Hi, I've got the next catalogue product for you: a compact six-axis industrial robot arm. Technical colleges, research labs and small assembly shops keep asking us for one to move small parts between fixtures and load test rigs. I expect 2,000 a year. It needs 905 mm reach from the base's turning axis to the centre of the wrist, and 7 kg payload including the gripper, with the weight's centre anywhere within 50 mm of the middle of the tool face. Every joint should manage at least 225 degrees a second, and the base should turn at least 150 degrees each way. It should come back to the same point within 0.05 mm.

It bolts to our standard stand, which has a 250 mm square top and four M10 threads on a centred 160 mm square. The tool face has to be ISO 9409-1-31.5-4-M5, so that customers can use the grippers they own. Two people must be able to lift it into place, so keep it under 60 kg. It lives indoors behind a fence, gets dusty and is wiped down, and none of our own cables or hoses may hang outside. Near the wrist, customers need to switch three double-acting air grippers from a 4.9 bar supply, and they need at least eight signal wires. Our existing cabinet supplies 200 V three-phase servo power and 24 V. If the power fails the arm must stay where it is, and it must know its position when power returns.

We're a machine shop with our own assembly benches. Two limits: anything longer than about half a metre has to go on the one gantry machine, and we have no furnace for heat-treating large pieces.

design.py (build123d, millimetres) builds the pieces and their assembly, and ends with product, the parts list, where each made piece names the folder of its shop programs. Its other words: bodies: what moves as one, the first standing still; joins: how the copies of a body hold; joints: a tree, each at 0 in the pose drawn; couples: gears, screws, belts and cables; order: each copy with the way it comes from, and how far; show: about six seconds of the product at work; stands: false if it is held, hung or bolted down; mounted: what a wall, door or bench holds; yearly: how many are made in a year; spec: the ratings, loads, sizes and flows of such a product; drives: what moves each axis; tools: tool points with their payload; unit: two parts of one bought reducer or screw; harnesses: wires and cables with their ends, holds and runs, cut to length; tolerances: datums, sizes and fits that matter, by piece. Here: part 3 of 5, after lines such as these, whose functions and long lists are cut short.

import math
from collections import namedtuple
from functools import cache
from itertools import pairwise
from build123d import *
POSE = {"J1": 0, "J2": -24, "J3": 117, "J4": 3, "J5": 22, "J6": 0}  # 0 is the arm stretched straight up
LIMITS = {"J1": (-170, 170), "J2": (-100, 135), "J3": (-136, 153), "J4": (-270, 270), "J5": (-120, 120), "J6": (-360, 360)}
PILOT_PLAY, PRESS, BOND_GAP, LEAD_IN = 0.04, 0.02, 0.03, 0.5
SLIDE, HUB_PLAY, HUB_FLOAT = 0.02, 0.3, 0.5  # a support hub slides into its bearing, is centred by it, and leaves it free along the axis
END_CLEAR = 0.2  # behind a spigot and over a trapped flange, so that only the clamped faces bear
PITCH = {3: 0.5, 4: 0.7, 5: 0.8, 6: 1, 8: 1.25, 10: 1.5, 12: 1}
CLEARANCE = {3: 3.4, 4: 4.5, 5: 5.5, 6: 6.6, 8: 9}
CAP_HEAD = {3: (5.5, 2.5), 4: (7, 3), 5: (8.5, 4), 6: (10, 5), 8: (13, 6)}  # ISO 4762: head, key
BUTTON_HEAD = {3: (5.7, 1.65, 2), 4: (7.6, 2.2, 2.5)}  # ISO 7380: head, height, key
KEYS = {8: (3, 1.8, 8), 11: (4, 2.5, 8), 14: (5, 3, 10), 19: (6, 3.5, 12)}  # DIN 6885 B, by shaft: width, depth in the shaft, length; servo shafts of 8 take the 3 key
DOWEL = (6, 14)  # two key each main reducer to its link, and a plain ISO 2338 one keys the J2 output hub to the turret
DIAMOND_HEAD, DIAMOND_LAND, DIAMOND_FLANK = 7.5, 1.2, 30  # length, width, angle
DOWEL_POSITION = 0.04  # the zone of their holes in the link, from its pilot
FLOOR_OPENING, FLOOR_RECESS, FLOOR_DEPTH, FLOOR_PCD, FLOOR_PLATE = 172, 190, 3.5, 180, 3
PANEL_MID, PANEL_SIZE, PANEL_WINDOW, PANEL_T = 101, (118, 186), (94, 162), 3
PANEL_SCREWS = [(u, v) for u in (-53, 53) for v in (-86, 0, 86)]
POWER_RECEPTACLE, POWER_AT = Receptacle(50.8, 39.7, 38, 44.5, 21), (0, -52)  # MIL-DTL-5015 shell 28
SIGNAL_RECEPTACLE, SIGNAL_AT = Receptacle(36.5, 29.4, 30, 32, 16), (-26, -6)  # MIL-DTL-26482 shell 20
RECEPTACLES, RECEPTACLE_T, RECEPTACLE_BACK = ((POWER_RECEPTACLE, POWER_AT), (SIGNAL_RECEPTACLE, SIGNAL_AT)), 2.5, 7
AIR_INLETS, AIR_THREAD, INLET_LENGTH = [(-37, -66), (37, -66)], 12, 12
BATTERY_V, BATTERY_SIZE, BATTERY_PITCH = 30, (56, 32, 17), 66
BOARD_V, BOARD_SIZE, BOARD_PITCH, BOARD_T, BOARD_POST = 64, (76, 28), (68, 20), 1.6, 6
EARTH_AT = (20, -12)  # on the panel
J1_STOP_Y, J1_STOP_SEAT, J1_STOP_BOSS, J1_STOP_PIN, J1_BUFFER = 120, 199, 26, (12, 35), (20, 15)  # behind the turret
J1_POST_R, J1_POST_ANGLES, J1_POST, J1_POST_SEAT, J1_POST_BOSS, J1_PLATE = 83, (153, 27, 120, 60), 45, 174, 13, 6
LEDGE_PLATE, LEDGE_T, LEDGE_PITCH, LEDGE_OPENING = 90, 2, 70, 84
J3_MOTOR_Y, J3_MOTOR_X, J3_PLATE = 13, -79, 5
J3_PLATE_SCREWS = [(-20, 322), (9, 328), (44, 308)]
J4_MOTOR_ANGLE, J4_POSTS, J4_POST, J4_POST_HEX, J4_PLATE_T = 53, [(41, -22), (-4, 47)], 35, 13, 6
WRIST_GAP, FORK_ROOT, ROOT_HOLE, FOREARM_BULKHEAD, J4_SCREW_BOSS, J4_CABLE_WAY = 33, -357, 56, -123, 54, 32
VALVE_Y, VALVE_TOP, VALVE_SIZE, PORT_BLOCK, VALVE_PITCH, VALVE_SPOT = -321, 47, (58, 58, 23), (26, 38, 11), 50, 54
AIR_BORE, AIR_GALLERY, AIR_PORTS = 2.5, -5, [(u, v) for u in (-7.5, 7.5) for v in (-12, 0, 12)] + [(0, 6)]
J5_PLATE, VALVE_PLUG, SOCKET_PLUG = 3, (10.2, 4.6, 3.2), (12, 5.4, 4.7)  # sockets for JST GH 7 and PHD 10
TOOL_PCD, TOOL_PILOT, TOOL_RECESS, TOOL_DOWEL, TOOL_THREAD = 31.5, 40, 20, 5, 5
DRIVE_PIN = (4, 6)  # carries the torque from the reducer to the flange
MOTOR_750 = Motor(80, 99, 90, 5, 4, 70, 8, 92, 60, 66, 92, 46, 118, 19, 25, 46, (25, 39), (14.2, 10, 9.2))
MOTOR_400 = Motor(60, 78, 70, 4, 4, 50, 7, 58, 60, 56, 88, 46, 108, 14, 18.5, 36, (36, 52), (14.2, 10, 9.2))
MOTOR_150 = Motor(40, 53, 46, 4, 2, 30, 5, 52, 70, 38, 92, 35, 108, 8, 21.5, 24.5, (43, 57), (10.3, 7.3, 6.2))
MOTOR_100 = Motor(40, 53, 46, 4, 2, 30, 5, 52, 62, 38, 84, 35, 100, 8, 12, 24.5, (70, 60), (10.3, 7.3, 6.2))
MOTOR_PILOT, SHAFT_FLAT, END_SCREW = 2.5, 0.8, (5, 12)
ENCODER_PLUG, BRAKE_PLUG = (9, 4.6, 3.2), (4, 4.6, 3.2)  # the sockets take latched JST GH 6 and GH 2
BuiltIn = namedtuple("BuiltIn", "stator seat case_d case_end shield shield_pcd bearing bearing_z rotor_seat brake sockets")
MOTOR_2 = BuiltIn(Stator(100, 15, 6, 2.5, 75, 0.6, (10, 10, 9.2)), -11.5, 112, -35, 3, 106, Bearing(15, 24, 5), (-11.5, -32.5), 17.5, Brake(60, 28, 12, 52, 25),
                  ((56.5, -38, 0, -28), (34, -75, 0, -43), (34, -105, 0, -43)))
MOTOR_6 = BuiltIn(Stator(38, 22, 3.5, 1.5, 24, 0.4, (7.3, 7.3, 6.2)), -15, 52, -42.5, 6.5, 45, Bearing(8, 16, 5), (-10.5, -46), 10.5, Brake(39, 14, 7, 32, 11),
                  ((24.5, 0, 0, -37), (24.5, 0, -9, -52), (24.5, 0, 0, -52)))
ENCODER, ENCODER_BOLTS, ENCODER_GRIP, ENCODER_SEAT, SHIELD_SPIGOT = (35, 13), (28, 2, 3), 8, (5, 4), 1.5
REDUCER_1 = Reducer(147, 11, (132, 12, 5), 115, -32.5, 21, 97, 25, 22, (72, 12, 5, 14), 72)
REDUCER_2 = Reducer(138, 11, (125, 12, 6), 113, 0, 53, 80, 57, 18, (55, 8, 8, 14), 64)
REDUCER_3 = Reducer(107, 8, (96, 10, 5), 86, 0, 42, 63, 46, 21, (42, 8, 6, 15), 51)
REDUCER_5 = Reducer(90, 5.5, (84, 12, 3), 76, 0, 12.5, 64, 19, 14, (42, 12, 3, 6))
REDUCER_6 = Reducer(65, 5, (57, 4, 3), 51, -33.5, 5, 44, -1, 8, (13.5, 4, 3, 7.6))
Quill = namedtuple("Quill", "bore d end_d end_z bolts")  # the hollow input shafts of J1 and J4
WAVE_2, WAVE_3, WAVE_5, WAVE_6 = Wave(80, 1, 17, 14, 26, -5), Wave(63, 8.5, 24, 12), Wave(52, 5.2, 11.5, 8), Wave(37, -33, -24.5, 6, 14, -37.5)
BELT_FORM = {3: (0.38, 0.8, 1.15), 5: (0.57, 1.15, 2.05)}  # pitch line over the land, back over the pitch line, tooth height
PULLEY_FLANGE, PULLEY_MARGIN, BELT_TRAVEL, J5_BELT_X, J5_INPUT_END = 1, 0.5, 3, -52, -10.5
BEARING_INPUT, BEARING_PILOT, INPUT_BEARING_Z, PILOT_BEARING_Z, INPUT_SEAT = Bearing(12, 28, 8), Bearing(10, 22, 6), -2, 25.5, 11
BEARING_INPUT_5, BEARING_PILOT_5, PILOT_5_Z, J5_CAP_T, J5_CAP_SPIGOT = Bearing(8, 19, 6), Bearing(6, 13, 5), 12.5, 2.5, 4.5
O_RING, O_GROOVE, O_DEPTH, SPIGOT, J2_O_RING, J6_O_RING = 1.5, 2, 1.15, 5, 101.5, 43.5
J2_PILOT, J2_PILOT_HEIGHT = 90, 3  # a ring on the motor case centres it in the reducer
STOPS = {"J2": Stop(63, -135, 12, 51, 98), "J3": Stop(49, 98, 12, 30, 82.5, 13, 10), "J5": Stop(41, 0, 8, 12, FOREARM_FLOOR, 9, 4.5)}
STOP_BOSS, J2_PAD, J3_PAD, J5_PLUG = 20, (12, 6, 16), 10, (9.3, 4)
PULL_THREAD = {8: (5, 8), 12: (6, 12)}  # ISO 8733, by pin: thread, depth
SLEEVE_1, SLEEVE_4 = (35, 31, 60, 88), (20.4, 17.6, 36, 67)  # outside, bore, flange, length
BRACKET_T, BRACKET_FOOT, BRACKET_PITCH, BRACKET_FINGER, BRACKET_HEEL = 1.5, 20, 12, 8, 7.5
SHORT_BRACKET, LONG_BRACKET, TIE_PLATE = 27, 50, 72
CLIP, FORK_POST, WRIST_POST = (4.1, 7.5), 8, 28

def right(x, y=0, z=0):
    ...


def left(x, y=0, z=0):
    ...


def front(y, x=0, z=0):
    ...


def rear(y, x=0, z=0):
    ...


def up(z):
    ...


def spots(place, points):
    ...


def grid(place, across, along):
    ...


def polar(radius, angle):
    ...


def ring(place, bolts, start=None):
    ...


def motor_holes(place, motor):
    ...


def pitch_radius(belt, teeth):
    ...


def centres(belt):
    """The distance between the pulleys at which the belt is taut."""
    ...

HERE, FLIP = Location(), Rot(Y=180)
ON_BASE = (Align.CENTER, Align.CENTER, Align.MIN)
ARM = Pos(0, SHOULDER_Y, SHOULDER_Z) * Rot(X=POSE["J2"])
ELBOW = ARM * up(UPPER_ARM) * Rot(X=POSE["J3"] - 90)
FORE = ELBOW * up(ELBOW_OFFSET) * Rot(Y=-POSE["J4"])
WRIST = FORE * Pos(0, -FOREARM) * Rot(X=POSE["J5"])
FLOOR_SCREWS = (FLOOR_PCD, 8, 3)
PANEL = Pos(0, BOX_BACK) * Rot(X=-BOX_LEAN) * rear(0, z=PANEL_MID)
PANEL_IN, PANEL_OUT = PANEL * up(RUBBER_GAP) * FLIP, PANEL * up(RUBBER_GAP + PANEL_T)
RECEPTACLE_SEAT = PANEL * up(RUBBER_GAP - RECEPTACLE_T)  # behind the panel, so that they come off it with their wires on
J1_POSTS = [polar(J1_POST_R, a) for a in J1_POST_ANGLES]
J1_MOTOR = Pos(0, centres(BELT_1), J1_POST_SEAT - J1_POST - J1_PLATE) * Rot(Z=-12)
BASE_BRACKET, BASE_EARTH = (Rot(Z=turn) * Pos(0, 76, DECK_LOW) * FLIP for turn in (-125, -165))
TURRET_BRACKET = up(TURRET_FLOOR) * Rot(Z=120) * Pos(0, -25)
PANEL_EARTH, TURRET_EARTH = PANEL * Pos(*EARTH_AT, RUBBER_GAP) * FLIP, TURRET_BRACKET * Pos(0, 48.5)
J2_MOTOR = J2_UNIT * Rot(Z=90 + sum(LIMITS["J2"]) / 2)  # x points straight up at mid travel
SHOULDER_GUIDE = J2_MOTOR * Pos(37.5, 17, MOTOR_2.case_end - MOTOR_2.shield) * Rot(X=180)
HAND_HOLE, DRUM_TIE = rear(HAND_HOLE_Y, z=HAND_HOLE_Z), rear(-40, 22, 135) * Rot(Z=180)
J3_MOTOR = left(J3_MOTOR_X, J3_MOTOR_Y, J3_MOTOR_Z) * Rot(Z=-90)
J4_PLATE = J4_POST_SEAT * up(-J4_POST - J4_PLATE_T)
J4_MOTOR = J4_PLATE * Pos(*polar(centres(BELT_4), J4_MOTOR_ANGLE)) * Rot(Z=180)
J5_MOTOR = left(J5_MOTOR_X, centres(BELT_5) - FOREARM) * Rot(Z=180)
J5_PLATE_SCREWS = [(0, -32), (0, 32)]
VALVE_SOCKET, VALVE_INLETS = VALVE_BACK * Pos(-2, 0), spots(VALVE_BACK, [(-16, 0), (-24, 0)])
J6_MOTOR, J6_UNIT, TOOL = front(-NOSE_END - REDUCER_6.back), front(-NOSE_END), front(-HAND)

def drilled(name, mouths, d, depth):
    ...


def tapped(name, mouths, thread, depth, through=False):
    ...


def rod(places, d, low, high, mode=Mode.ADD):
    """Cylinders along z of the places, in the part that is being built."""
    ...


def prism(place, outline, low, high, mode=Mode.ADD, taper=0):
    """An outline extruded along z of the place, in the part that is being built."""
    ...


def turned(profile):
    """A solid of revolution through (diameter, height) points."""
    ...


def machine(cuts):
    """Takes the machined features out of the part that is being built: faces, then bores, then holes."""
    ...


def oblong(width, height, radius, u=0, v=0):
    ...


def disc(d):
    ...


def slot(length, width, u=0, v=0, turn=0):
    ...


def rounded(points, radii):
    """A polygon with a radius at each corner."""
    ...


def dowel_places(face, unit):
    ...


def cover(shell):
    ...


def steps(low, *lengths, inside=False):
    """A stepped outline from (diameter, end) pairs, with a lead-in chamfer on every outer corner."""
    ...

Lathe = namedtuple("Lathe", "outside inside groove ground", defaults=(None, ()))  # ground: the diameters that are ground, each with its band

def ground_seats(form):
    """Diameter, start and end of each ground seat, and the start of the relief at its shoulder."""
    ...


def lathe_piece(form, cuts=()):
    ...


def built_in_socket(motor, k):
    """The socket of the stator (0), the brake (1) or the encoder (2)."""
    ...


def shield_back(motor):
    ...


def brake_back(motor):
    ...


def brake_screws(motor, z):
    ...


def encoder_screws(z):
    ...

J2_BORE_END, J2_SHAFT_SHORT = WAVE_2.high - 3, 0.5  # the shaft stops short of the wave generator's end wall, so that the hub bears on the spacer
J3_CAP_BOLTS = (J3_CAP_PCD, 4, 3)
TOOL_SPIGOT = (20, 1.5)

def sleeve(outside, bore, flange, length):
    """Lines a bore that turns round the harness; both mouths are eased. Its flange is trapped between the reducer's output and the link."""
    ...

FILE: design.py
def make_j1_cable_sleeve():
    return cover(sleeve(*SLEEVE_1))


def make_j4_cable_sleeve():
    return cover(sleeve(*SLEEVE_4))


# ---------------------------------------------------------------- Plates and brackets
Plate = namedtuple("Plate", "outline thickness cuts")


def plate_piece(plate):
    with BuildPart() as piece:
        prism(HERE, plate.outline, 0, plate.thickness)
        machine(plate.cuts)
    return piece.part


def girdle(points, radius):
    """The outline that a band takes round circles at the points."""
    def half(run):
        kept = []
        for x, y in run:
            while len(kept) > 1 and (kept[-1][0] - kept[-2][0]) * (y - kept[-2][1]) <= (kept[-1][1] - kept[-2][1]) * (x - kept[-2][0]):
                kept.pop()
            kept.append((x, y))
        return kept[:-1]

    run = sorted((round(x, 6), round(y, 6)) for x, y in points)
    with BuildSketch() as outline:
        Polygon(*half(run), *half(run[::-1]), align=None)
        offset(amount=radius)
    return outline.sketch


def motor_plate(motor, place, thickness, ears, thread, slide=None):
    """Carries a motor on its pilot. Its ears are tapped, or slotted along the belt."""
    with BuildSketch() as outline:
        radius = thread + 1 + (slide is not None) * BELT_TRAVEL / 2
        corners = [tuple(corner.position)[:2] for corner in grid(place, *[motor.square + 1 - 2 * radius] * 2)]
        for points in (corners, ears) if slide is None else (corners + ears,):
            add(girdle(points, radius))
        with Locations(place):
            Circle(motor.pilot / 2 + 0.15, mode=Mode.SUBTRACT)
        if slide is not None:
            with Locations(*ears):
                SlotCenterToCenter(BELT_TRAVEL, CLEARANCE[thread], rotation=slide, mode=Mode.SUBTRACT)
    cuts = [tapped("motor screws", motor_holes(up(thickness) * place, motor), motor.bolt, thickness, True)]
    if slide is None:
        cuts.append(tapped("posts", spots(up(thickness), ears), thread, thickness, True))
    return Plate(outline.sketch, thickness, cuts)


def j1_motor_plate():
    return motor_plate(MOTOR_750, up(-J1_MOTOR.position.Z) * J1_MOTOR, J1_PLATE, J1_POSTS, 6)


def j3_motor_plate():
    return motor_plate(MOTOR_400, left(J3_MOTOR_X).inverse() * J3_MOTOR, J3_PLATE, [(-y, z) for y, z in J3_PLATE_SCREWS], 5, 90)


def j4_motor_plate():
    return motor_plate(MOTOR_150, J4_PLATE.inverse() * J4_MOTOR, J4_PLATE_T, J4_POSTS, 4, J4_MOTOR_ANGLE)


def j5_motor_plate():
    return motor_plate(MOTOR_100, HERE, J5_PLATE, J5_PLATE_SCREWS, 4, 0)


def make_j1_motor_plate():
    return plate_piece(j1_motor_plate())


def make_j3_motor_plate():
    return plate_piece(j3_motor_plate())


def make_j4_motor_plate():
    return plate_piece(j4_motor_plate())


def make_j5_motor_plate():
    return plate_piece(j5_motor_plate())


def receptacle_holes(face):
    return [hole for shell, centre in RECEPTACLES for hole in grid(face * Pos(*centre), shell.pitch, shell.pitch)]


def connector_panel():
    top = up(PANEL_T)
    with BuildSketch() as outline:
        RectangleRounded(*PANEL_SIZE, 7)
        with Locations(*PANEL_SCREWS):
            Circle(CLEARANCE[4] / 2, mode=Mode.SUBTRACT)
        for shell, centre in RECEPTACLES:
            with Locations(centre):
                Circle(shell.barrel_d / 2 + 0.25, mode=Mode.SUBTRACT)
    small = receptacle_holes(top) + grid(top * Pos(0, BATTERY_V), BATTERY_PITCH, 0) + grid(top * Pos(0, BOARD_V), *BOARD_PITCH)
    return Plate(outline.sketch, PANEL_T, [
        tapped("receptacles, battery and board", small, 3, PANEL_T, True),
        tapped("earth screw", spots(top, [EARTH_AT]), 4, PANEL_T, True),
        tapped("air inlets", spots(top, AIR_INLETS), AIR_THREAD, PANEL_T, True)])


def make_connector_panel():
    return plate_piece(connector_panel())


SUNK_HEAD = 6.8  # ISO 10642 M3


def bottom_plate():
    return Plate(disc(FLOOR_RECESS - 0.8), FLOOR_PLATE, [drilled("countersunk screws", ring(FLIP, FLOOR_SCREWS), CLEARANCE[3], FLOOR_PLATE)])


def make_bottom_plate():
    with BuildPart() as plate:
        add(plate_piece(bottom_plate()))
        with Locations(*ring(FLIP, FLOOR_SCREWS)):
            CounterSinkHole(CLEARANCE[3] / 2, SUNK_HEAD / 2, counter_sink_angle=90)
    return plate.part


def ledge_plate():
    with BuildSketch() as outline:
        RectangleRounded(LEDGE_PLATE, LEDGE_PLATE, 10)
        with GridLocations(LEDGE_PITCH, LEDGE_PITCH, 2, 2):
            Circle(CLEARANCE[4] / 2, mode=Mode.SUBTRACT)
    return Plate(outline.sketch, LEDGE_T, [])


def make_ledge_plate():
    return plate_piece(ledge_plate())


def bracket_blank(length):
    """A foot with two holes, and a finger whose wider head keeps a cable tie on."""
    heel, foot, finger = BRACKET_HEEL - 2 * BRACKET_T - 0.5, BRACKET_FOOT / 2, BRACKET_FINGER / 2
    half = [(foot, -4.5), (foot, heel), (finger, heel), (finger, length - 3), (finger + 1, length - 3), (finger + 1, length)]
    with BuildSketch() as outline:
        add(rounded(half + [(-u, v) for u, v in half[::-1]], (2, 1, 0, 0, 0, 1, 1, 0, 0, 0, 1, 2)))
        with GridLocations(BRACKET_PITCH, 0, 2, 1):
            Circle(CLEARANCE[3] / 2, mode=Mode.SUBTRACT)
    return outline.sketch


def bracket(height):
    bend, inside = BRACKET_HEEL - 2 * BRACKET_T, BRACKET_T
    with BuildSketch() as foot:
        add(bracket_blank(height))
        split(bisect_by=Plane.XZ.offset(-bend))
    with BuildSketch() as finger:
        add(bracket_blank(height + bend - 2 * BRACKET_T))
        split(bisect_by=Plane.XZ.offset(-bend), keep=Keep.BOTTOM)
    with BuildPart() as piece:
        prism(HERE, foot.sketch, 0, BRACKET_T)
        revolve(piece.faces().sort_by(Axis.Y)[-1], Axis((0, bend, BRACKET_T + inside), (1, 0, 0)), 90)
        prism(front(BRACKET_HEEL, z=2 * BRACKET_T - bend), finger.sketch, 0, BRACKET_T)
    return piece.part


def make_short_cable_bracket():
    return bracket(SHORT_BRACKET)


def make_long_cable_bracket():
    return bracket(LONG_BRACKET)


def tie_plate():
    return Plate(bracket_blank(TIE_PLATE), BRACKET_T, [])


def make_tie_plate():
    return plate_piece(tie_plate())


# ---------------------------------------------------------------- Bought units
def flatted(d):
    with BuildSketch() as outline:
        Circle(d / 2)
        split(bisect_by=Plane.YZ.offset(d / 2 - SHAFT_FLAT), keep=Keep.BOTTOM)
    return outline.sketch


def motor_socket(motor, k):
    return right(motor.box, 0, -motor.sockets[k])


def socket(mouth, size):
    """The room for a plug, in the part that is being built."""
    prism(mouth, oblong(*size[:2], 0.2), -size[2], 0, Mode.SUBTRACT)


@cache
def make_motor(motor):
    """Flange, stator, terminal box, brake and encoder of an AC servo motor. The flange's face lies on z = 0."""
    bevel = (motor.barrel - motor.brake_d) / 4
    with BuildPart() as case:
        prism(HERE, oblong(motor.square, motor.square, 2), -motor.stack, 0)
        add(turned([(0, -motor.stack), (motor.barrel - 2 * bevel, -motor.stack), (motor.barrel, bevel - motor.stack), (motor.barrel, -motor.flange),
                    (motor.corner, -motor.flange), (motor.corner, 0), (0, 0)]), mode=Mode.INTERSECT)
        prism(right(0, 0, -sum(motor.sockets) / 2), oblong(motor.plug[0] + 4, max(motor.sockets) - min(motor.sockets) + motor.plug[1] + 4, 2), 0, motor.box)
        for k in range(4):  # ways for the screws
            prism(Rot(Z=45 + 90 * k), slot(10, CAP_HEAD[motor.bolt][0] + 1, motor.pcd / 2 + 5), -motor.stack, -motor.flange, Mode.SUBTRACT)
        rod(motor_holes(HERE, motor), CLEARANCE[motor.bolt], -motor.flange, 0, Mode.SUBTRACT)
        add(turned([(0, -motor.length), *steps(-motor.length, (motor.cap_d, -motor.brake_end), (motor.brake_d - 0.5, -motor.stack))[:-2], (motor.brake_d - 0.5, -motor.stack), (0, -motor.stack)]))
        rod(HERE, motor.pilot - PRESS, 0, MOTOR_PILOT)
        rod(HERE, motor.shaft + 0.1, 8 - motor.length, MOTOR_PILOT, Mode.SUBTRACT)
        rod(HERE, motor.square / 2 + 1, 3 - motor.stack, -motor.flange, Mode.SUBTRACT)
        for k, size in enumerate((motor.plug, ENCODER_PLUG)):
            socket(motor_socket(motor, k), size)
    return case.part


def key_top(shaft):
    return shaft / 2 + KEYS[shaft][0] - KEYS[shaft][1]


@cache
def make_key(shaft, tight=0):
    """The key as it lies in a shaft that ends at z = 0; made a little tight, it is the shaft's P9 keyway."""
    width, _, length = KEYS[shaft]
    with BuildPart() as key:
        with Locations((key_top(shaft), 0, 0)):
            Box(width, width - tight, length, align=(Align.MAX, Align.CENTER, Align.MAX))
    return key.part


def hub_keyway(shaft, low, high):
    """The keyway of a hub, in the part that is being built."""
    with Locations(up(low)):
        Box(key_top(shaft) + 0.3, KEYS[shaft][0] + SLIDE, high - low, align=(Align.MIN, Align.CENTER, Align.MIN), mode=Mode.SUBTRACT)


@cache
def make_rotor(motor):
    with BuildPart() as rotor:
        add(lathe_piece(Lathe(steps(8.5 - motor.length, (motor.shaft, 3.3 - motor.stack), (motor.square / 2, -motor.flange - 0.3), (motor.shaft, motor.reach)), None)))
        add(up(motor.reach) * make_key(motor.shaft, PRESS), mode=Mode.SUBTRACT)
    return rotor.part


def make_stator(motor):
    """Laminations and potted windings, with the socket moulded onto the rear one."""
    stator, mouth = motor.stator, built_in_socket(motor, 0)
    low, winding = motor.seat - stator.stack, stator.d - 2 * stator.rim - 1
    with BuildPart() as core:
        rod(HERE, stator.d, low, motor.seat)
        rod(HERE, winding, low - stator.head, motor.seat + stator.head)
        prism(mouth, oblong(stator.plug[0] + 3, stator.plug[1] + 3, 0.5), -stator.plug[2] - 3, 0)
        rod(HERE, stator.bore, low - 20, 0, Mode.SUBTRACT)
        rod(HERE, stator.d + 0.2, low - 20, low - stator.head, Mode.SUBTRACT)
        socket(mouth, stator.plug)
    return core.part


def make_magnet_rotor(motor):
    """The ring of magnets on its hub."""
    stator = motor.stator
    return lathe_piece(Lathe(*(steps(motor.seat - stator.stack + 0.5, (d, motor.seat - 0.5), inside=inside)
                               for d, inside in ((stator.bore - 2 * stator.gap, False), (motor.rotor_seat + BOND_GAP, True)))))


def brake_disc(motor, gap):
    hub, rim, z = motor.brake.bore + 6 + 2 * gap, motor.brake.pcd - 8 + 2 * gap, shield_back(motor) - 2
    return turned([(0, z - 5.5 - gap), (hub, z - 5.5 - gap), (hub, z - 2 - gap), (rim, z - 2 - gap), (rim, z + gap), (hub, z + gap), (hub, z + 1.7 + gap), (0, z + 1.7 + gap)])


def make_brake(motor):
    """Coil, springs and armature of a spring-applied holding brake."""
    face, back, mouth = shield_back(motor), brake_back(motor), built_in_socket(motor, 1)
    with BuildPart() as brake:
        add(lathe_piece(Lathe(steps(back, (motor.brake.d, face)), None)))
        prism(mouth, oblong(BRAKE_PLUG[0] + 2, BRAKE_PLUG[1] + 1.4, 0.5), -8, 0)
        socket(mouth, BRAKE_PLUG)
        add(brake_disc(motor, 0.3), mode=Mode.SUBTRACT)
        rod(HERE, motor.brake.bore + 2, back, face, Mode.SUBTRACT)
        rod(brake_screws(motor, face), CLEARANCE[3], 0, motor.brake.length, Mode.SUBTRACT)
        rod(brake_screws(motor, face), CAP_HEAD[3][0] + 0.3, motor.brake.grip, motor.brake.length, Mode.SUBTRACT)
        rod(encoder_screws(back), 3, -5, 0, Mode.SUBTRACT)
    return brake.part


def make_brake_disc(motor):
    with BuildPart() as lining:
        add(brake_disc(motor, 0))
        prism(HERE, flatted(motor.brake.bore + BOND_GAP), brake_back(motor), 0, Mode.SUBTRACT)
    return lining.part


def encoder_disc(motor, gap):
    z = brake_back(motor)
    return turned([(0, z - 6 - gap), (18 + 2 * gap, z - 6 - gap), (18 + 2 * gap, z - 3 + gap), (10 + 2 * gap, z - 3 + gap), (10 + 2 * gap, z - 0.3 + gap), (0, z - 0.3 + gap)])


def make_encoder(motor):
    """Its socket stands on a tab beside that of the brake, clear of the support hub."""
    face, mouth = brake_back(motor), built_in_socket(motor, 2)
    tab = max(0, motor.sockets[2][3] - face)
    with BuildPart() as encoder:
        prism(mouth, oblong(ENCODER_PLUG[0] + 2, ENCODER_PLUG[1] + 1.4 + tab, 0.5, 0, -tab / 2), ENCODER[0] / 2 - 3 - motor.sockets[2][0], 0)
        rod(up(face), motor.brake.d + 0.6, 0, motor.brake.length, Mode.SUBTRACT)
        add(lathe_piece(Lathe(steps(face - ENCODER[1], (ENCODER[0], face)), None)))
        socket(mouth, ENCODER_PLUG)
        add(encoder_disc(motor, 0.3), mode=Mode.SUBTRACT)
        rod(encoder_screws(face), CLEARANCE[3], 0, ENCODER[1], Mode.SUBTRACT)
        rod(encoder_screws(face), CAP_HEAD[3][0] + 0.3, ENCODER_GRIP, ENCODER[1], Mode.SUBTRACT)
    return encoder.part


def make_encoder_disc(motor):
    with BuildPart() as hub:
        add(encoder_disc(motor, 0))
        rod(up(brake_back(motor)), ENCODER_SEAT[0] + BOND_GAP, -ENCODER_SEAT[1], 0, Mode.SUBTRACT)
    return hub.part


def raceway(unit, gap):
    """The ring of crossed rollers between a reducer's output and its housing."""
    z, size = (unit.out_z - unit.out_t + min(unit.front, unit.out_z)) / 2, unit.out_d / 36 + gap
    return turned([(unit.out_d - 2, z - size - 1), (unit.out_d + 2 * size, z), (unit.out_d - 2, z + size + 1)])


def make_reducer_housing(unit, core):
    """Circular spline and outer race of a strain wave unit; core is its wave generator or its hollow shaft."""
    hollow, thread = isinstance(core, Quill), unit.bolts[2]
    with BuildPart() as housing:
        rod(HERE, unit.body - PILOT_PLAY, unit.back, unit.front)
        chamfer(housing.edges().filter_by(GeomType.CIRCLE), LEAD_IN)
        add(lathe_piece(Lathe(steps(0, (unit.flange - PILOT_PLAY, unit.flange_t)), None)))
        rod(flange_holes(HERE, unit), CLEARANCE[thread], 0, unit.flange_t, Mode.SUBTRACT)
        rod(HERE, unit.out_d + 0.6, unit.out_z - unit.out_t - 0.3, unit.front, Mode.SUBTRACT)
        add(raceway(unit, 0.1), mode=Mode.SUBTRACT)
        rod(HERE, core.d + 0.2 if hollow else core.room, unit.back, unit.front, Mode.SUBTRACT)
        if unit is REDUCER_3:
            rod(ring(HERE, J3_CAP_BOLTS), 3, 0, 7, Mode.SUBTRACT)
        if unit is REDUCER_2:  # the pilot bore for the motor case, and the groove of the O-ring that seals it there
            rod(HERE, J2_PILOT, 0, J2_PILOT_HEIGHT + END_CLEAR, Mode.SUBTRACT)
            prism(HERE, disc(J2_O_RING + O_GROOVE) - disc(J2_O_RING - O_GROOVE), 0, O_DEPTH, Mode.SUBTRACT)
        if unit is REDUCER_6:  # the bright ring at the nose: notches for its screws, and the groove of its seal
            for k in range(4):
                prism(Rot(Z=45 + 90 * k), slot(6, 6.2, unit.bolts[0] / 2 + 3), 2, unit.flange_t, Mode.SUBTRACT)
            add(turned([(49, 4), (52, 4), (52, 6), (49, 6)]), mode=Mode.SUBTRACT)
            add(turned([(57, 3.5), (70, 3.5), (70, 6), (57, 6)]), mode=Mode.SUBTRACT)
            # An O-ring in its back seals the grease on the floor of the J6 housing
            prism(up(unit.back - END_CLEAR), disc(J6_O_RING + O_GROOVE) - disc(J6_O_RING - O_GROOVE), 0, O_DEPTH, Mode.SUBTRACT)
    return housing.part


def flange_holes(place, unit):
    return ring(place, unit.bolts, 0 if unit in (REDUCER_1, REDUCER_2, REDUCER_5) else None)


def make_reducer_output(unit, core):
    """Inner race and flexspline."""
    low = unit.out_z - unit.out_t
    with BuildPart() as output:
        add(lathe_piece(Lathe(steps(low, (unit.out_d - PILOT_PLAY, unit.out_z)), None)))
        add(raceway(unit, 0))
        rod(ring(HERE, unit.out_bolts), unit.out_bolts[2], unit.out_z - unit.out_bolts[3], unit.out_z, Mode.SUBTRACT)
        if unit.dowels:
            rod(dowel_places(up(unit.out_z), unit), DOWEL[0] + SLIDE, -DOWEL[1] / 2 - 1, 0, Mode.SUBTRACT)
        if isinstance(core, Quill):
            rod(HERE, core.d + 0.2, low, unit.out_z, Mode.SUBTRACT)
        elif unit is REDUCER_5:  # in a hat unit the race lies round the gear; the pilot bearing floats in the output
            rod(HERE, core.room - 2.6, low, core.high + HUB_FLOAT, Mode.SUBTRACT)
            rod(HERE, BEARING_PILOT_5.outside + SLIDE, low, PILOT_5_Z + BEARING_PILOT_5.width + HUB_FLOAT, Mode.SUBTRACT)
        else:
            add(turned([(core.room - 2.6, core.low), (core.room - 1.2, core.low), (core.room - 1.2, low), (core.room - 2.6, low)]))
        if unit is REDUCER_3:  # the pilot bearing floats in it
            rod(HERE, BEARING_PILOT.outside + SLIDE, low, PILOT_BEARING_Z + BEARING_PILOT.width + HUB_FLOAT, Mode.SUBTRACT)
        if unit is REDUCER_6:
            rod(HERE, TOOL_SPIGOT[0], unit.out_z - TOOL_SPIGOT[1], unit.out_z, Mode.SUBTRACT)
            rod(Pos(-TOOL_PCD / 2, 0, unit.out_z), DRIVE_PIN[0] + PRESS, -DRIVE_PIN[1] / 2 - 1, 0, Mode.SUBTRACT)
    return output.part


def make_hollow_shaft(unit, quill):
    with BuildPart() as shaft:
        add(lathe_piece(Lathe(steps(quill.end_z, (quill.end_d - PILOT_PLAY, unit.back - 0.3), (quill.d, unit.out_z - 1)), steps(quill.end_z, (quill.bore, unit.out_z - 1), inside=True))))
        rod(ring(HERE, quill.bolts), quill.bolts[2], quill.end_z, unit.back - 0.3, Mode.SUBTRACT)
    return shaft.part


def make_wave_generator(wave):
    low = wave.hub_end or wave.low
    with BuildPart() as plug:
        add(lathe_piece(Lathe(steps(low, *[(wave.hub_d, wave.low)] * (low < wave.low), (wave.room - 2.8, wave.high)), None)))
        if wave is WAVE_2:  # a screw through its end wall draws it onto the keyed shaft
            rod(HERE, wave.bore + SLIDE, low, J2_BORE_END, Mode.SUBTRACT)
            hub_keyway(wave.bore, low, J2_BORE_END)
            rod(HERE, CLEARANCE[END_SCREW[0]], low, wave.high, Mode.SUBTRACT)
        else:
            prism(HERE, flatted(wave.bore + BOND_GAP), low, wave.high, Mode.SUBTRACT)
    return plug.part


def belt_line(belt):
    """Pitch radii, the slant of the free runs, and their length."""
    r1, r2 = pitch_radius(belt, belt.driven), pitch_radius(belt, belt.driver)
    slant = math.asin((r1 - r2) / centres(belt))
    return r1, r2, slant, centres(belt) * math.cos(slant)


def belt_point(belt, s, h):
    """The point s along the belt from the top of the driven pulley, and h outside the pitch line."""
    r1, r2, a, run = belt_line(belt)
    wrap = r2 * (math.pi - 2 * a)
    if s < run:
        return (r1 + h) * math.sin(a) + s * math.cos(a), (r1 + h) * math.cos(a) - s * math.sin(a)
    if s < run + wrap:
        t = math.pi / 2 - a - (s - run) / r2
        return centres(belt) + (r2 + h) * math.cos(t), (r2 + h) * math.sin(t)
    if s < 2 * run + wrap:
        x, y = belt_point(belt, 2 * run + wrap - s, h)
        return x, -y
    t = a - math.pi / 2 - (s - 2 * run - wrap) / r1
    return (r1 + h) * math.cos(t), (r1 + h) * math.sin(t)


def make_belt(belt):
    """The driven pulley lies at the origin, the motor along x."""
    (land_depth, back, tooth), (r1, r2, _, run) = BELT_FORM[belt.pitch], belt_line(belt)
    flank = [(-0.3, 0), (-0.17, tooth), (0.17, tooth), (0.3, 0)]  # HTD teeth are round
    teeth = [belt_point(belt, (k + 0.5 + u) * belt.pitch, -land_depth - h) for k in range(belt.teeth) for u, h in flank]
    (x1, y1), (x2, y2) = belt_point(belt, 0, back), belt_point(belt, run, back)
    with BuildLine() as outside:
        Line((x1, y1), (x2, y2))
        ThreePointArc((x2, y2), (centres(belt) + r2 + back, 0), (x2, -y2))
        Line((x2, -y2), (x1, -y1))
        ThreePointArc((x1, -y1), (-r1 - back, 0), (x1, y1))
    with BuildPart() as loop:
        prism(HERE, Face(outside.wire(), [Wire.make_polygon(teeth)]), -belt.width / 2, belt.width / 2)
    return loop.part


def pulley(belt, driven):
    """A toothed pulley with one flange; the flanges of a pair face each other."""
    (land_depth, _, tooth), (r1, r2, slant, run) = BELT_FORM[belt.pitch], belt_line(belt)
    radius, half = (r1 if driven else r2) - land_depth, belt.width / 2 + PULLEY_MARGIN
    phase = math.pi / 2 - slant + (0.5 / r1 if driven else -((0.5 - run / belt.pitch) % 1) / r2) * belt.pitch
    groove = [(0.2, 0.36 * belt.pitch), (-tooth - 0.1, 0.2 * belt.pitch), (-tooth - 0.1, -0.2 * belt.pitch), (0.2, -0.36 * belt.pitch)]
    with BuildPart() as wheel:
        with BuildSketch(Plane.XY.offset(-half)):
            Circle(radius)
            with PolarLocations(radius, belt.driven if driven else belt.driver, math.degrees(phase)):
                Polygon(*groove, align=None, mode=Mode.SUBTRACT)
        extrude(amount=2 * half)
        rod(HERE if driven else FLIP, 2 * radius + belt.pitch + 1, half, half + PULLEY_FLANGE)
    return wheel.part


def make_shaft_pulley(belt, bore, set_screw, driven=False):
    """The key carries the torque; a set screw over it takes up its play and holds the pulley along the shaft."""
    with BuildPart() as wheel:
        add(pulley(belt, driven))
        rod(HERE, bore + SLIDE, -20, 20, Mode.SUBTRACT)
        hub_keyway(bore, -20, 20)
        rod(right(0), set_screw, 0, 40, Mode.SUBTRACT)
    return wheel.part


def quill_screws(place, belt, quill):
    return ring(place * up(3 - belt.width / 2 - PULLEY_MARGIN) * FLIP, quill.bolts)


def make_quill_pulley(belt, quill):
    face = belt.width / 2 + PULLEY_MARGIN + PULLEY_FLANGE
    with BuildPart() as wheel:
        add(pulley(belt, True))
        rod(HERE, quill.end_d + 5, face, face + 2)
        rod(HERE, quill.end_d, face, face + 2, Mode.SUBTRACT)
        rod(HERE, quill.bore, -20, 20, Mode.SUBTRACT)
        rod(quill_screws(HERE, belt, quill), CLEARANCE[quill.bolts[2]], -30, 0, Mode.SUBTRACT)
        rod(quill_screws(HERE, belt, quill), CAP_HEAD[quill.bolts[2]][0] + 0.3, 0, 4, Mode.SUBTRACT)
    return wheel.part


@cache
def make_bearing_ring(bearing, inner):
    """One ring of a deep groove ball bearing; the balls are drawn with the outer ring."""
    d, w = bearing.bore + 0.33 * (bearing.outside - bearing.bore) + (0 if inner else 0.1), bearing.width
    shoulder = d if inner else d + 1.4
    face = bearing.bore if inner else bearing.outside
    return turned([(face, 0), (shoulder, 0), (shoulder, 0.2 * w), (d, 0.3 * w), (d - 1.4, 0.5 * w), (d, 0.7 * w), (shoulder, 0.8 * w), (shoulder, w), (face, w)])


def make_seal(seal):
    """A radial lip seal."""
    d, outside, w = seal
    return turned([(d + 1, 0), (outside + 0.2, 0), (outside + 0.2, w - LEAD_IN), (outside - 0.4, w), (outside - 1.8, w), (outside - 1.8, 1), (d + 2.4, 1), (d + 1.4, 0.85 * w), (d - 0.2, 0.7 * w)])


def make_o_ring(groove):
    with BuildPart() as cord:
        Torus(groove[0] / 2 - O_DEPTH / 2, O_RING / 2)
    return cord.part


def hexagon(across):
    with BuildSketch() as outline:
        RegularPolygon(across / 2, 6, major_radius=False)
    return outline.sketch


def screw(thread, length, head, key):
    with BuildPart() as piece:
        add(turned([(0, -length), (thread - 0.7, -length), (thread, 0.35 - length), *head, (0, head[-1][1])]))
        prism(up(head[-1][1]), hexagon(key), -0.45 * thread, 0, Mode.SUBTRACT)
    return piece.part


@cache
def make_cap_screw(thread, length):
    head, key = CAP_HEAD[thread]
    return screw(thread, length, [(thread, 0), (head, 0), (head, 0.9 * thread), (head - 0.2 * thread, thread)], key)


@cache
def make_button_screw(thread, length):
    head, height, key = BUTTON_HEAD[thread]
    return screw(thread, length, [(thread, 0), (head, 0), (head, 0.2 * height), (0.8 * head, 0.7 * height), (0.5 * head, height)], key)


@cache
def make_sunk_screw(thread, length):
    return screw(thread, length, [(thread, -0.62 * thread), (2.24 * thread, 0)], 2)

@cache
def make_set_screw(thread, length):
    return screw(thread, length, [(thread, 0)], thread / 2)


@cache
def make_post(thread, length, across, stud):
    """A hexagon standoff: a stud below z = 0, a tapped hole above."""
    with BuildPart() as post:
        prism(HERE, hexagon(across), 0, length)
        rod(HERE, thread, -stud, 0)
        rod(HERE, thread, length - min(3 * thread, length - 1), length, Mode.SUBTRACT)
    return post.part


@cache
def make_round(d, length):
    """A dowel pin or a rubber buffer."""
    return lathe_piece(Lathe(steps(0, (d, length)), None))


@cache
def make_diamond_pin():
    """It stands on its head, whose two lands face along y; the round shank is pressed into the link."""
    d, length = DOWEL
    land_y, slope = math.sqrt(d ** 2 - DIAMOND_LAND ** 2) / 2, math.tan(math.radians(DIAMOND_FLANK))
    waist = DIAMOND_LAND / 2 + land_y * slope
    with BuildPart() as pin:
        add(lathe_piece(Lathe(steps(0, (d, DIAMOND_HEAD), (d + PRESS, length)), None)))
        with BuildSketch():
            Circle(d)
            Polygon((waist, 0), (0, waist / slope), (-waist, 0), (0, -waist / slope), align=None, mode=Mode.SUBTRACT)
        extrude(amount=DIAMOND_HEAD, mode=Mode.SUBTRACT)
    return pin.part


@cache
def make_washer(bore, outside, height):
    return turned([(bore, 0), (outside, 0), (outside, height), (bore, height)])


def make_stop_bush():
    return lathe_piece(Lathe(steps(0, J1_BUFFER), steps(0, (J1_STOP_PIN[0] - 0.3, J1_BUFFER[1]), inside=True)))


@cache
def make_j2_stop_pad():
    with BuildPart() as pad:
        Box(*J2_PAD, align=ON_BASE)
    return pad.part


@cache
def make_j3_stop_pad():
    with BuildPart() as pad:
        rod(HERE, STOPS["J3"].groove, 0, J3_PAD)
        split(bisect_by=Plane.ZX)
    return pad.part


def make_root_plug():
    return turned([(0, 1), (ROOT_HOLE + 5, 1), (ROOT_HOLE + 5, 0), (ROOT_HOLE - 0.1, 0), (ROOT_HOLE - 0.1, -5.1), (ROOT_HOLE + 0.8, -5.4),
                   (ROOT_HOLE - 1.2, -8), (ROOT_HOLE - 3, -8), (ROOT_HOLE - 3, -1), (0, -1)])


def make_receptacle(size, plug=None):
    """A circular panel receptacle with a square flange, whose underside lies on z = 0. Its back has solder cups, or a socket for a plug."""
    with BuildPart() as shell:
        prism(HERE, oblong(size.flange, size.flange, 4), 0, RECEPTACLE_T)
        rod(HERE, size.back_d, -RECEPTACLE_BACK, 0)
        rod(HERE, size.barrel_d, 0, size.height)
        rod(HERE, size.barrel_d - 4, size.height / 2, size.height, Mode.SUBTRACT)
        rod(Pos(0, size.barrel_d / 2 - 2), 2, size.height / 2, size.height)  # the key
        rod(grid(HERE, size.pitch, size.pitch), CLEARANCE[3], 0, RECEPTACLE_T, Mode.SUBTRACT)
        if plug:
            socket(up(-RECEPTACLE_BACK) * FLIP, plug)
    return shell.part


def make_socket_cap():
    return turned([(18, 0), (23, 0), (23, 9), (22, 10), (0, 10), (0, 8.5), (18, 8.5)])


def make_air_inlet():
    with BuildPart() as union:
        prism(HERE, hexagon(14), 0, 5)
        rod(HERE, AIR_THREAD, -INLET_LENGTH, 12)
        rod(HERE, 4, -INLET_LENGTH, 12, Mode.SUBTRACT)
    return union.part


def make_inlet_nut():
    with BuildPart() as nut:
        prism(HERE, hexagon(14), 0, 4)
        rod(HERE, AIR_THREAD, 0, 4, Mode.SUBTRACT)
    return nut.part


def make_battery():
    length, width, height = BATTERY_SIZE
    with BuildPart() as pack:
        prism(HERE, oblong(length, width, 2), 0, height)
        fillet(pack.edges().group_by(Axis.Z)[-1], 1.5)
        prism(HERE, slot(BATTERY_PITCH, 10), 0, 2)
        rod(grid(HERE, BATTERY_PITCH, 0), CLEARANCE[3], 0, 2, Mode.SUBTRACT)
    return pack.part


def make_valve_manifold():
    """Three valves under a manifold, whose port block rises through the forearm's roof."""
    width, length, height = VALVE_SIZE
    with BuildPart() as manifold:
        prism(HERE, oblong(width, length, 2), 9 - height, 0)
        for u in (-18, 0, 18):
            prism(HERE, oblong(15, length - 4, 1, u), -height, 9 - height)
        prism(HERE, oblong(width, 10, 2, 0, length / 2 - 5), -height, 9 - height)
        prism(HERE, oblong(*PORT_BLOCK[:2], 4), 0, PORT_BLOCK[2])
        rod(spots(HERE, AIR_PORTS), 5, PORT_BLOCK[2] - 7, PORT_BLOCK[2], Mode.SUBTRACT)
        rod(grid(HERE, 0, VALVE_PITCH), 3, -7, 0, Mode.SUBTRACT)
        socket(VALVE_SOCKET, VALVE_PLUG)
        inlet, port = VALVE_INLETS[-1].position, Pos(*AIR_PORTS[-1])  # the direct line
        rod(VALVE_INLETS[-1], AIR_BORE, -7, 0, Mode.SUBTRACT)
        rod(Pos(inlet.X, inlet.Y - 5), AIR_BORE + 0.5, inlet.Z - 2, AIR_GALLERY + 2, Mode.SUBTRACT)
        rod(rear(0, inlet.X, AIR_GALLERY), AIR_BORE, port.position.Y - AIR_BORE, inlet.Y - 3, Mode.SUBTRACT)
        rod(port * right(0, 0, AIR_GALLERY), AIR_BORE + 0.5, -AIR_BORE, inlet.X + AIR_BORE, Mode.SUBTRACT)
        rod(port, AIR_BORE, AIR_GALLERY, PORT_BLOCK[2], Mode.SUBTRACT)
    return manifold.part


def make_cable_clip():
    """A P-clip: the screw at the origin, the bundle along x."""
    bore, reach = CLIP
    with BuildPart() as clip:
        rod(right(0, reach, bore / 2 + 1), bore + 2, -4, 4)
        prism(HERE, oblong(8, reach + 4, 1, 0, reach / 2 - 2), 0, 2)
        rod(right(0, reach, bore / 2 + 1), bore, -4, 4, Mode.SUBTRACT)
        rod(HERE, CLEARANCE[3], 0, 2, Mode.SUBTRACT)
    return clip.part


def make_encoder_board():
    with BuildPart() as board:
        prism(HERE, oblong(*BOARD_SIZE, 2), 0, BOARD_T)
        rod(grid(HERE, *BOARD_PITCH), 3.2, 0, BOARD_T, Mode.SUBTRACT)
    return board.part


def rotor_place(belt_place, belt, motor_place):
    """The motor's place, turned so that the shaft's key lies under the pulley's set screw."""
    return belt_place * Pos(centres(belt), 0, (belt_place.inverse() * motor_place).position.Z)


def motor_key(rotor, motor):
    return rotor * up(motor.reach) * make_key(motor.shaft)


def on_key(shaft, length):
    return right(key_top(shaft) + length)


def motor_screws(place, motor):
    return [hole * FLIP for hole in motor_holes(place * up(-motor.flange), motor)]


# ---------------------------------------------------------------- Words for the product
def at(place, x=0, y=0, z=0):
    return [round(v, 3) for v in (place * Pos(x, y, z)).position]


def toward(place, x=0, y=0, z=0):
    return [round(v, 6) for v in (place * Pos(x, y, z)).position - place.position]


def copies(name, count, first=1):
    return [f"{name}-{first + k}" for k in range(count)]


def made(folder, kind):
    return {"folder": folder, "material": kind[0], "finish": kind[1]}


def bought(name, material, finish, grams, tapped_holes=None, **more):
    return {"bought": name, "material": material, "finish": finish, "grams": grams, **({"threads": tapped_holes} if tapped_holes else {}), **more}


def bought_key(shaft):
    width, _, length = KEYS[shaft]
    return bought(f"parallel key DIN 6885 B {width} x {width} x {length}", "steel C45", "bright steel", round(width * width * length * 0.00785, 1))


def stop_pin(d, length):
    name = f"pull dowel ISO 8733, {d} m6 x {length}, ground, tapped M{PULL_THREAD[d][0]}, not hardened"
    return bought(name, "structural steel S355", "ground steel", round(d * d * (length - 3) * 0.00617, 1), [thread(FLIP, *PULL_THREAD[d])])


def diamond_pin(d, length):
    name = f"diamond locating pin {d} x {length}, hardened and ground, shank r6, head g6 x {DIAMOND_HEAD} with lands of {DIAMOND_LAND}"
    return bought(name, "tool steel O1", "ground steel", 2.4)


def dowel_tolerances(face, unit):
    """The datums are the face and the pilot that take the reducer's output."""
    return {"datums": [at(face, y=unit.out_d / 2 - 2), at(face, y=unit.out_d / 2, z=-1)],
            "features": [{"at": at(place, z=DOWEL[0] / 2), "size": "H7", "position": DOWEL_POSITION} for place in dowel_places(face, unit)]}


def seat_tolerances(form):
    return {"features": [{"at": [-d / 2, 0, (low + high) / 2], "size": form.ground[d], "ra": 0.4} for d, low, high, _ in ground_seats(form)]}


def bought_bearing(piece, number, outer, inner):
    return {f"{piece} {part} ring": bought(f"BEARING {number}", "bearing steel", "ground steel", grams) for part, grams in (("outer", outer), ("inner", inner))}


def thread(mouth, d, depth, male=False):
    return {"male": male, "d": d, "pitch": PITCH[d], "from": at(mouth), "to": at(mouth, z=-depth)}


def threads(mouths, d, depth):
    return [thread(mouth, d, depth) for mouth in mouths]


def output_threads(unit):
    return threads(ring(up(unit.out_z), unit.out_bolts), *unit.out_bolts[2:])


def quill_threads(unit, quill):
    return threads(ring(up(quill.end_z) * FLIP, quill.bolts), quill.bolts[2], unit.back - 0.3 - quill.end_z)


def pulley_thread(belt, bore, d):
    return [thread(on_key(bore, 0.3) * FLIP, d, pitch_radius(belt, belt.driver) - key_top(bore) - 3)]


def post_threads(d, length, stud):
    return [thread(HERE, d, stud, male=True), thread(up(length), d, min(3 * d, length - 1))]


def from_pose(joint, limits):
    return [limit - POSE[joint] for limit in limits]


def hinge(name, on, moves, place):
    joint = {"name": name, "type": "hinge", "on": on, "moves": moves, "at": at(place), "axis": toward(place, z=1)}
    return {**joint, "range": from_pose(name, LIMITS[name])} if name in LIMITS else joint


def put(names, way=None, travel=40):
    step = {"put": [names if names[0] == "@" or names[-2] == "-" else f"{names}-1"] if isinstance(names, str) else names}
    return {**step, "from": way, "travel": travel} if way else step


def lead(name, link, *moves):
    return {**put(name), "path": [toward(link, *move) for move in moves]}


def group(name, *group_steps):
    return {"group": name, "steps": list(group_steps)}


def rings(bearing):
    return [f"{bearing} outer ring-1", f"{bearing} inner ring-1"]


def gear(joint, core="wave generator"):
    return [f"{joint} reducer-1", f"{joint} reducer output-1", f"{joint} {core}-1"]


def servo(joint):
    return [f"{joint} {'stator' if joint in BUILT_IN else 'motor'}-1", f"{joint} rotor-1"]


def built_in_fixed(joint):
    return [*(f"{joint} {piece}-1" for piece in ("stator", "front bearing outer ring", "rear bearing outer ring", "end shield", "brake", "encoder")),
            *copies(f"{joint} shield screw", 4), *copies(f"{joint} brake screw", 3), *copies(f"{joint} encoder screw", 2)]


def built_in_turning(joint):
    return [f"{joint} {piece}-1" for piece in ("rotor shaft", "rotor", "wave generator", "front bearing inner ring", "rear bearing inner ring", "brake disc", "encoder disc")]


def built_in_steps(joint, ahead, behind):
    """Into the open end of the case; a thin sleeve keeps the magnets off the stator until the end shield is on."""
    return [put(f"{joint} stator", behind, 60),
            group(f"{joint} rotor", put(f"{joint} rotor shaft"), put(f"{joint} rotor", ahead, 70), put(rings(f"{joint} front bearing"), ahead), put(rings(f"{joint} rear bearing"), behind, 60)),
            put(f"@{joint} rotor", behind, 70), put(f"{joint} end shield", behind, 60), put(copies(f"{joint} shield screw", 4), behind, 60)]


def brake_and_encoder_steps(joint, behind, travel):
    return [put(names, behind, travel) for unit, screws in ((f"{joint} brake", 3), (f"{joint} encoder", 2)) for names in ([f"{unit}-1", f"{unit} disc-1"], copies(f"{unit} screw", screws))]


def motor_steps(joint, place, motor):
    """A belt drive's motor takes its plate and pulley on the bench; place is the belt's."""
    ahead = toward(place, z=1)
    return [put(servo(joint)), put(f"{joint} motor plate", ahead), put(copies(f"{joint} motor screw", motor.holes), toward(place, z=-1), 120),
            put(f"{joint} motor key", toward(place, x=1), 8), put(f"{joint} motor pulley", ahead), put(f"{joint} motor set screw", toward(place, x=1))]


# The castings come from the foundry treated to T6.
CASTING, COVER = ("aluminium A356", "#f3f1ed paint"), ("ABS", "#f3f1ed plastic")
PLATE_STEEL, SHEET_STEEL, WHITE_STEEL = ("mild steel S235", "zinc steel"), ("steel DC01", "black paint"), ("mild steel S235", "#f3f1ed paint")
HUB_STEEL, ALUMINIUM, PLATE_ALUMINIUM = ("steel C45", "blackened steel"), ("aluminium 6061-T6", "aluminium"), ("aluminium 5052-H32", "aluminium")
ACETAL, RUBBER, FOAM = ("acetal (POM)", "white plastic"), ("rubber NBR", "light grey plastic"), ("foam", "light grey plastic")  # the foam has closed cells
SERVO_750, SERVO_400, SERVO_150, SERVO_100 = (
    f"AC servo motor {watts} W 200 V, {torque} N m, 6000 rpm, {size} flange, with 24 V spring brake and 17-bit absolute encoder"
    for watts, torque, size in ((750, 2.39, 80), (400, 1.27, 60), (150, 0.48, 40), (100, 0.32, 40)))
GEAR_1, GEAR_2, GEAR_3, GEAR_4, GEAR_5, GEAR_6 = (
    f"strain wave reducer, {form} unit {size} with crossed roller bearing, {ratio} to 1, {torque} N m"
    for form, size, ratio, torque in (("hollow", 32, 100, 137), ("high-torque cup", 32, 120, 178), ("high-torque cup", 25, 100, 87),
                                      ("hollow", 20, 80, 34), ("short hat", 20, 80, 24), ("high-torque cup", 14, 50, 7)))
BUILT_IN = {"J2": MOTOR_2, "J6": MOTOR_6}
FRAMELESS_2, FRAMELESS_6 = (f"frameless servo motor {motor.stator.d} x {motor.stator.stack}, {watts} W, {torque} N m, wound for 200 V and 6000 rpm"
                            for motor, watts, torque in ((MOTOR_2, 750, 2.4), (MOTOR_6, 80, 0.25)))
BRAKE_2, BRAKE_6 = (f"spring-applied servo holding brake {torque} N m, 24 V, {motor.brake.d} x {motor.brake.length}" for motor, torque in ((MOTOR_2, 2.4), (MOTOR_6, 0.32)))
KIT_ENCODER = "kit encoder 35 x 13, 17-bit absolute, turns counted on battery, 5 V"
ABOVE, BELOW, CABLE_SIDE, DRIVE_SIDE = [0, 0, 1], [0, 0, -1], [1, 0, 0], [-1, 0, 0]
OUTSIDE, INSIDE = toward(PANEL, z=1), toward(PANEL, z=-1)
ARM_BACK, AHEAD, BEHIND = toward(ARM, y=1), toward(ELBOW, y=-1), toward(ELBOW, y=1)
FORE_CABLE, FORE_DRIVE, FORE_TOP = toward(FORE, x=1), toward(FORE, x=-1), toward(FORE, z=1)
NOSE, TAIL = toward(WRIST, y=-1), toward(WRIST, y=1)

# ---------------------------------------------------------------- Wiring
# All supplies come from the controller's cabinet. Through the power receptacle:
#   200 V three-phase, one servo amplifier to each motor: J1 and J2 4.4 A, J3 2.6 A, J4 1.6 A, J5 0.9 A, J6 0.7 A; three times that for seconds.
#   24 V, one brake output to each motor, 0.4 A at most (with phases and earth, contacts 1 to 36). A built-in brake has a plug of its own.
#   Earth goes to the panel, the base and the turret (37); upper arm, elbow and forearm have it from the housed motors that they carry, within 0.06 ohm.
#   The J6 stator is bonded into its case, so its earth wire goes first to a screw on the end shield, which earths the wrist.
# Through the signal receptacle:
#   a screened twisted pair from each encoder to its own amplifier (1 to 18); 5 V 0.5 A to the encoder board (19, 20), where the battery adds 3.6 V;
#   24 V from six hand outputs to the valves, 15 mA each (21 to 27); ten free wires, 30 V 0.5 A, to the user socket (28 to 37).
# All wires that share the trunk with the phases are insulated for 600 V. The ties are ETFE.
# Fuses and overcurrent trips are in the cabinet. The arm has no guards of its own: it works inside a fence.
# The stop buttons are on the pendant and the cabinet: they cut the amplifiers and the 24 V of the brakes, which close by their springs.
ENCODER_NETS = ("+5V", "GND", "VBAT")
# Net, wire size, colour, amps
ENCODER_CORES = [(net, 28, colour, amps) for net, (colour, amps) in zip(ENCODER_NETS, (("red", 0.08), ("black", 0.08), ("orange", 0.001)))]
HAND_CORES = [(f"VALVE {k}", 28, "violet", 0.05) for k in (*range(1, 7), "COMMON")] + [(f"USER {k}", 28, "grey", 0.5) for k in range(1, 11)]
EARTH_CORE = ("PE", 18, "green-yellow", 0)
# Place, motor, kind of power plug, wire of the phases, rated amps
MOTORS = {1: (J1_MOTOR, MOTOR_750, "Mini-Fit", 20, 4.4), 2: (ARM * J2_MOTOR, MOTOR_2, "Mini-Fit", 20, 4.4),
          3: (ARM * J3_MOTOR, MOTOR_400, "Mini-Fit", 22, 2.6), 4: (ELBOW * J4_MOTOR, MOTOR_150, "Micro-Fit", 24, 1.6),
          5: (FORE * J5_MOTOR, MOTOR_100, "Micro-Fit", 26, 0.9), 6: (WRIST * J6_MOTOR, MOTOR_6, "Micro-Fit", 26, 0.7)}
LOWER_AXES, UPPER_AXES = (1, 2, 3), (4, 5, 6)
# The two looms part behind the hand hole of the upper arm; no two of these plugs are alike. Kind, and place across the arm
INLINE = {"motors": ("Micro-Fit 2x9", -2), "encoders": ("Micro-Fit 2x11", 13), "hand": ("Micro-Fit 2x10", 28), "union1": ("fitting", 42), "union2": ("fitting", 53)}
INLINE_Y, INLINE_Z = 30, 160
J1_COIL, J4_COIL = (30, 1.5, 60), (46, 2, 40)  # of the hoses: radius, turns, length


def end(copy, by, place, **more):
    return {"on": copy, "by": by, "at": at(place), "out": toward(place, z=1), "row": toward(place, x=1), **more}


def solder_cups(copy, place, count, pitch, **more):
    """The back of a circular receptacle: its contacts stand on a hexagon grid, counted from the middle outward."""
    cups = sorted(((pitch * (u + v / 2), pitch * v * 0.75 ** 0.5) for u in range(-5, 6) for v in range(-5, 6)), key=lambda cup: round(math.hypot(*cup), 3))
    return end(copy, "solder", place, pins={str(k + 1): at(place, *cup) for k, cup in enumerate(cups[:count])}, **more)


def tie(copy, place, height, bundle):
    """The bundle lies along a bracket's finger: outside the bend, or inside it for a negative size."""
    return {"tie": copy, "at": at(place, 0, BRACKET_HEEL + bundle / 2 - BRACKET_T * (bundle < 0), height), "along": toward(place, z=1)}


def lug(copy, place, way, screw_d=4):
    return {"on": copy, "by": f"ring M{screw_d}", "at": at(place), "out": toward(place, *way), "row": toward(place, z=1), "after": copy}


def breakout(link, point, way):
    return {"at": at(link, *point), "along": toward(link, *way)}


def flat_tie(copy, place, bundle):
    return {"tie": copy, **breakout(place, (0, TIE_PLATE - 8, BRACKET_T + bundle / 2), (0, 1, 0))}


def post_tie(k, reach):
    return {"tie": f"J1 motor post-{k}", **breakout(Pos(*J1_POSTS[k - 1], J1_POST_SEAT - J1_POST), (0, -reach, 10), (0, 0, 1))}


def via(link, *points):
    return [at(link, *point) for point in points]


def coil(place, radius, turns, length):
    count = round(8 * turns)
    return [at(place, *polar(radius, 45 * k), -length * k / count) for k in range(count + 1)]


def sleeved(*run):
    return {"via": list(run), "cover": "braid"}


def laced(*run):
    return {"via": list(run), "cover": "ties"}


def motor_ends(k, **more):
    place, motor, plug, *_ = MOTORS[k]
    if isinstance(motor, BuiltIn):
        sockets = [(name, piece, by, built_in_socket(motor, n)) for n, (name, piece, by) in
                   enumerate((("motor", "stator", f"{plug} 2x2"), ("brake", "brake", "JST GH 2"), ("encoder", "encoder", "JST GH 6")))]
    else:
        sockets = [("motor", "motor", f"{plug} 2x3", motor_socket(motor, 0)), ("encoder", "motor", "JST GH 6", motor_socket(motor, 1))]
    return {f"{name}{k}": end(f"J{k} {piece}-1", by, place * mouth, keyed="numbered sleeves", **more) for name, piece, by, mouth in sockets}


def inline_ends(way, other):
    return {name: {"by": by, "at": at(ARM, x, INLINE_Y, INLINE_Z), "out": toward(ARM, z=way), "row": ARM_BACK, "body": "upper arm", "mates": f"{other}.{name}"}
            for name, (by, x) in INLINE.items()}


def pins(name, count, before=0):
    return [f"{name}.{before + k}" for k in range(1, count + 1)]


def motor_pins(k):
    return pins(f"motor{k}", 4) + pins(f"brake{k}", 2) if f"J{k}" in BUILT_IN else pins(f"motor{k}", 6)


def wires(cores, starts, finishes):
    return [[net, start, finish, f"AWG{gauge} PTFE flex 600 V {colour}", amps] for (net, gauge, colour, amps), start, finish in zip(cores, starts, finishes, strict=True)]


def motor_cores(axes):
    return [core for k in axes for core in (*[(f"J{k} {phase}", MOTORS[k][3], colour, MOTORS[k][4]) for phase, colour in zip("UVW", ("red", "white", "black"))],
                                            EARTH_CORE, (f"J{k} BRAKE+", 26, "yellow", 0.4), (f"J{k} BRAKE-", 26, "grey", 0.4))]


def supply_pins(name, axes):
    return [pin for k in axes for pin in pins(f"{name}{k}", 3)]


def data_pair(k, source, before, target, ahead=3):
    """Before and ahead: how many contacts come before the pair's, at its two ends."""
    cores = [[f"J{k} {net}", str(before + n), str(ahead + n), colour, 0.02] for n, (net, colour) in enumerate((("SD+", "blue"), ("SD-", "white"), ("SCREEN", "grey")), 1)]
    return {"kind": "2x0.05 spiral screened twisted pair with drain, FEP 600 V torsion robot cable", "d": 1.8, "from": source, "to": target, "cores": cores}


def hoses(source, target):
    return [{"kind": "soft FEP air hose, bore 2.5, to 200 C, with a heat-set coil", "d": 4, "from": f"{source}{k}", "to": f"{target}{k}"} for k in (1, 2)]


INLINE_SUPPLY = [pin for k in range(3) for pin in pins("encoders", 3, 6 * k)]
# Both looms are made on the bench. The upper one is drawn in and tied while the forearm is still empty; the lower one is drawn up from the panel.
# To change the J4 belt, the inline plugs are parted and drawn back into the elbow, and the belt is slipped over them.
# At J1 and J4 the wires cross loose, so that each twists by itself: under 900 degrees a metre where they lie along the axis; the screened pairs bear 1000, the wires 2000.
# The hoses cross apart from them, in coils that wind and unwind.
HARNESSES = [{
    "name": "Lower", "after": "@panel",
    "ends": {
        "power": solder_cups("Power receptacle-1", RECEPTACLE_SEAT * Pos(*POWER_AT, -RECEPTACLE_BACK) * FLIP, 37, 4.9, after="Power receptacle-1"),
        "signal": solder_cups("Signal receptacle-1", RECEPTACLE_SEAT * Pos(*SIGNAL_AT, -RECEPTACLE_BACK) * FLIP, 37, 3.3, after="Signal receptacle-1"),
        "panel earth": lug("Panel earth screw-1", PANEL_EARTH, (1, 0, 0)),
        "base earth": lug("Earth screw-1", BASE_EARTH, (1, 0, 0)),
        "turret earth": lug("Earth screw-2", TURRET_EARTH, (-1, 0, 0)),
        **{f"hub{k}": {"board": "Encoder board-1", "ref": f"J{k}", "keyed": "numbered sleeves", "after": "Board screw-4"} for k in range(1, 8)},
        **{f"inlet{k}": end(f"Air inlet-{k}", "fitting", PANEL_OUT * Pos(*inlet, -INLET_LENGTH) * FLIP, after="Inlet nut-2") for k, inlet in enumerate(AIR_INLETS, 1)},
        **motor_ends(1), **motor_ends(2), **motor_ends(3), **inline_ends(-1, "Upper"),
    },
    "holds": {
        "panel": breakout(HERE, (42, 88, 52), (0.5, -0.85, 0)),
        "board": breakout(HERE, (42, 106, 120), (0, 0, 1)),
        "J1": breakout(HERE, (58, 42, 52), (0.3, -0.9, 0.3)),
        "air": breakout(HERE, (-46, 62, 40), (-0.5, -0.85, 0.2)),
        "hose post": post_tie(1, 10),
        "post": post_tie(2, 12),
        "base": tie("Long cable bracket-1", BASE_BRACKET, 43, -12),
        "turret": tie("Short cable bracket-1", TURRET_BRACKET, 10, 14.5),
        "shoulder": {"tie": "Long cable bracket-3", **breakout(ARM * SHOULDER_GUIDE, (-4, 14, 44), (-0.8, 0, 1))},
        "guide": tie("Long cable bracket-3", ARM * SHOULDER_GUIDE, 27, 13),
        "J2": breakout(ARM, (41, -18, 70), (0, -0.6, 1)),
        "drum": tie("Long cable bracket-4", ARM * DRUM_TIE, 42, 12),
    },
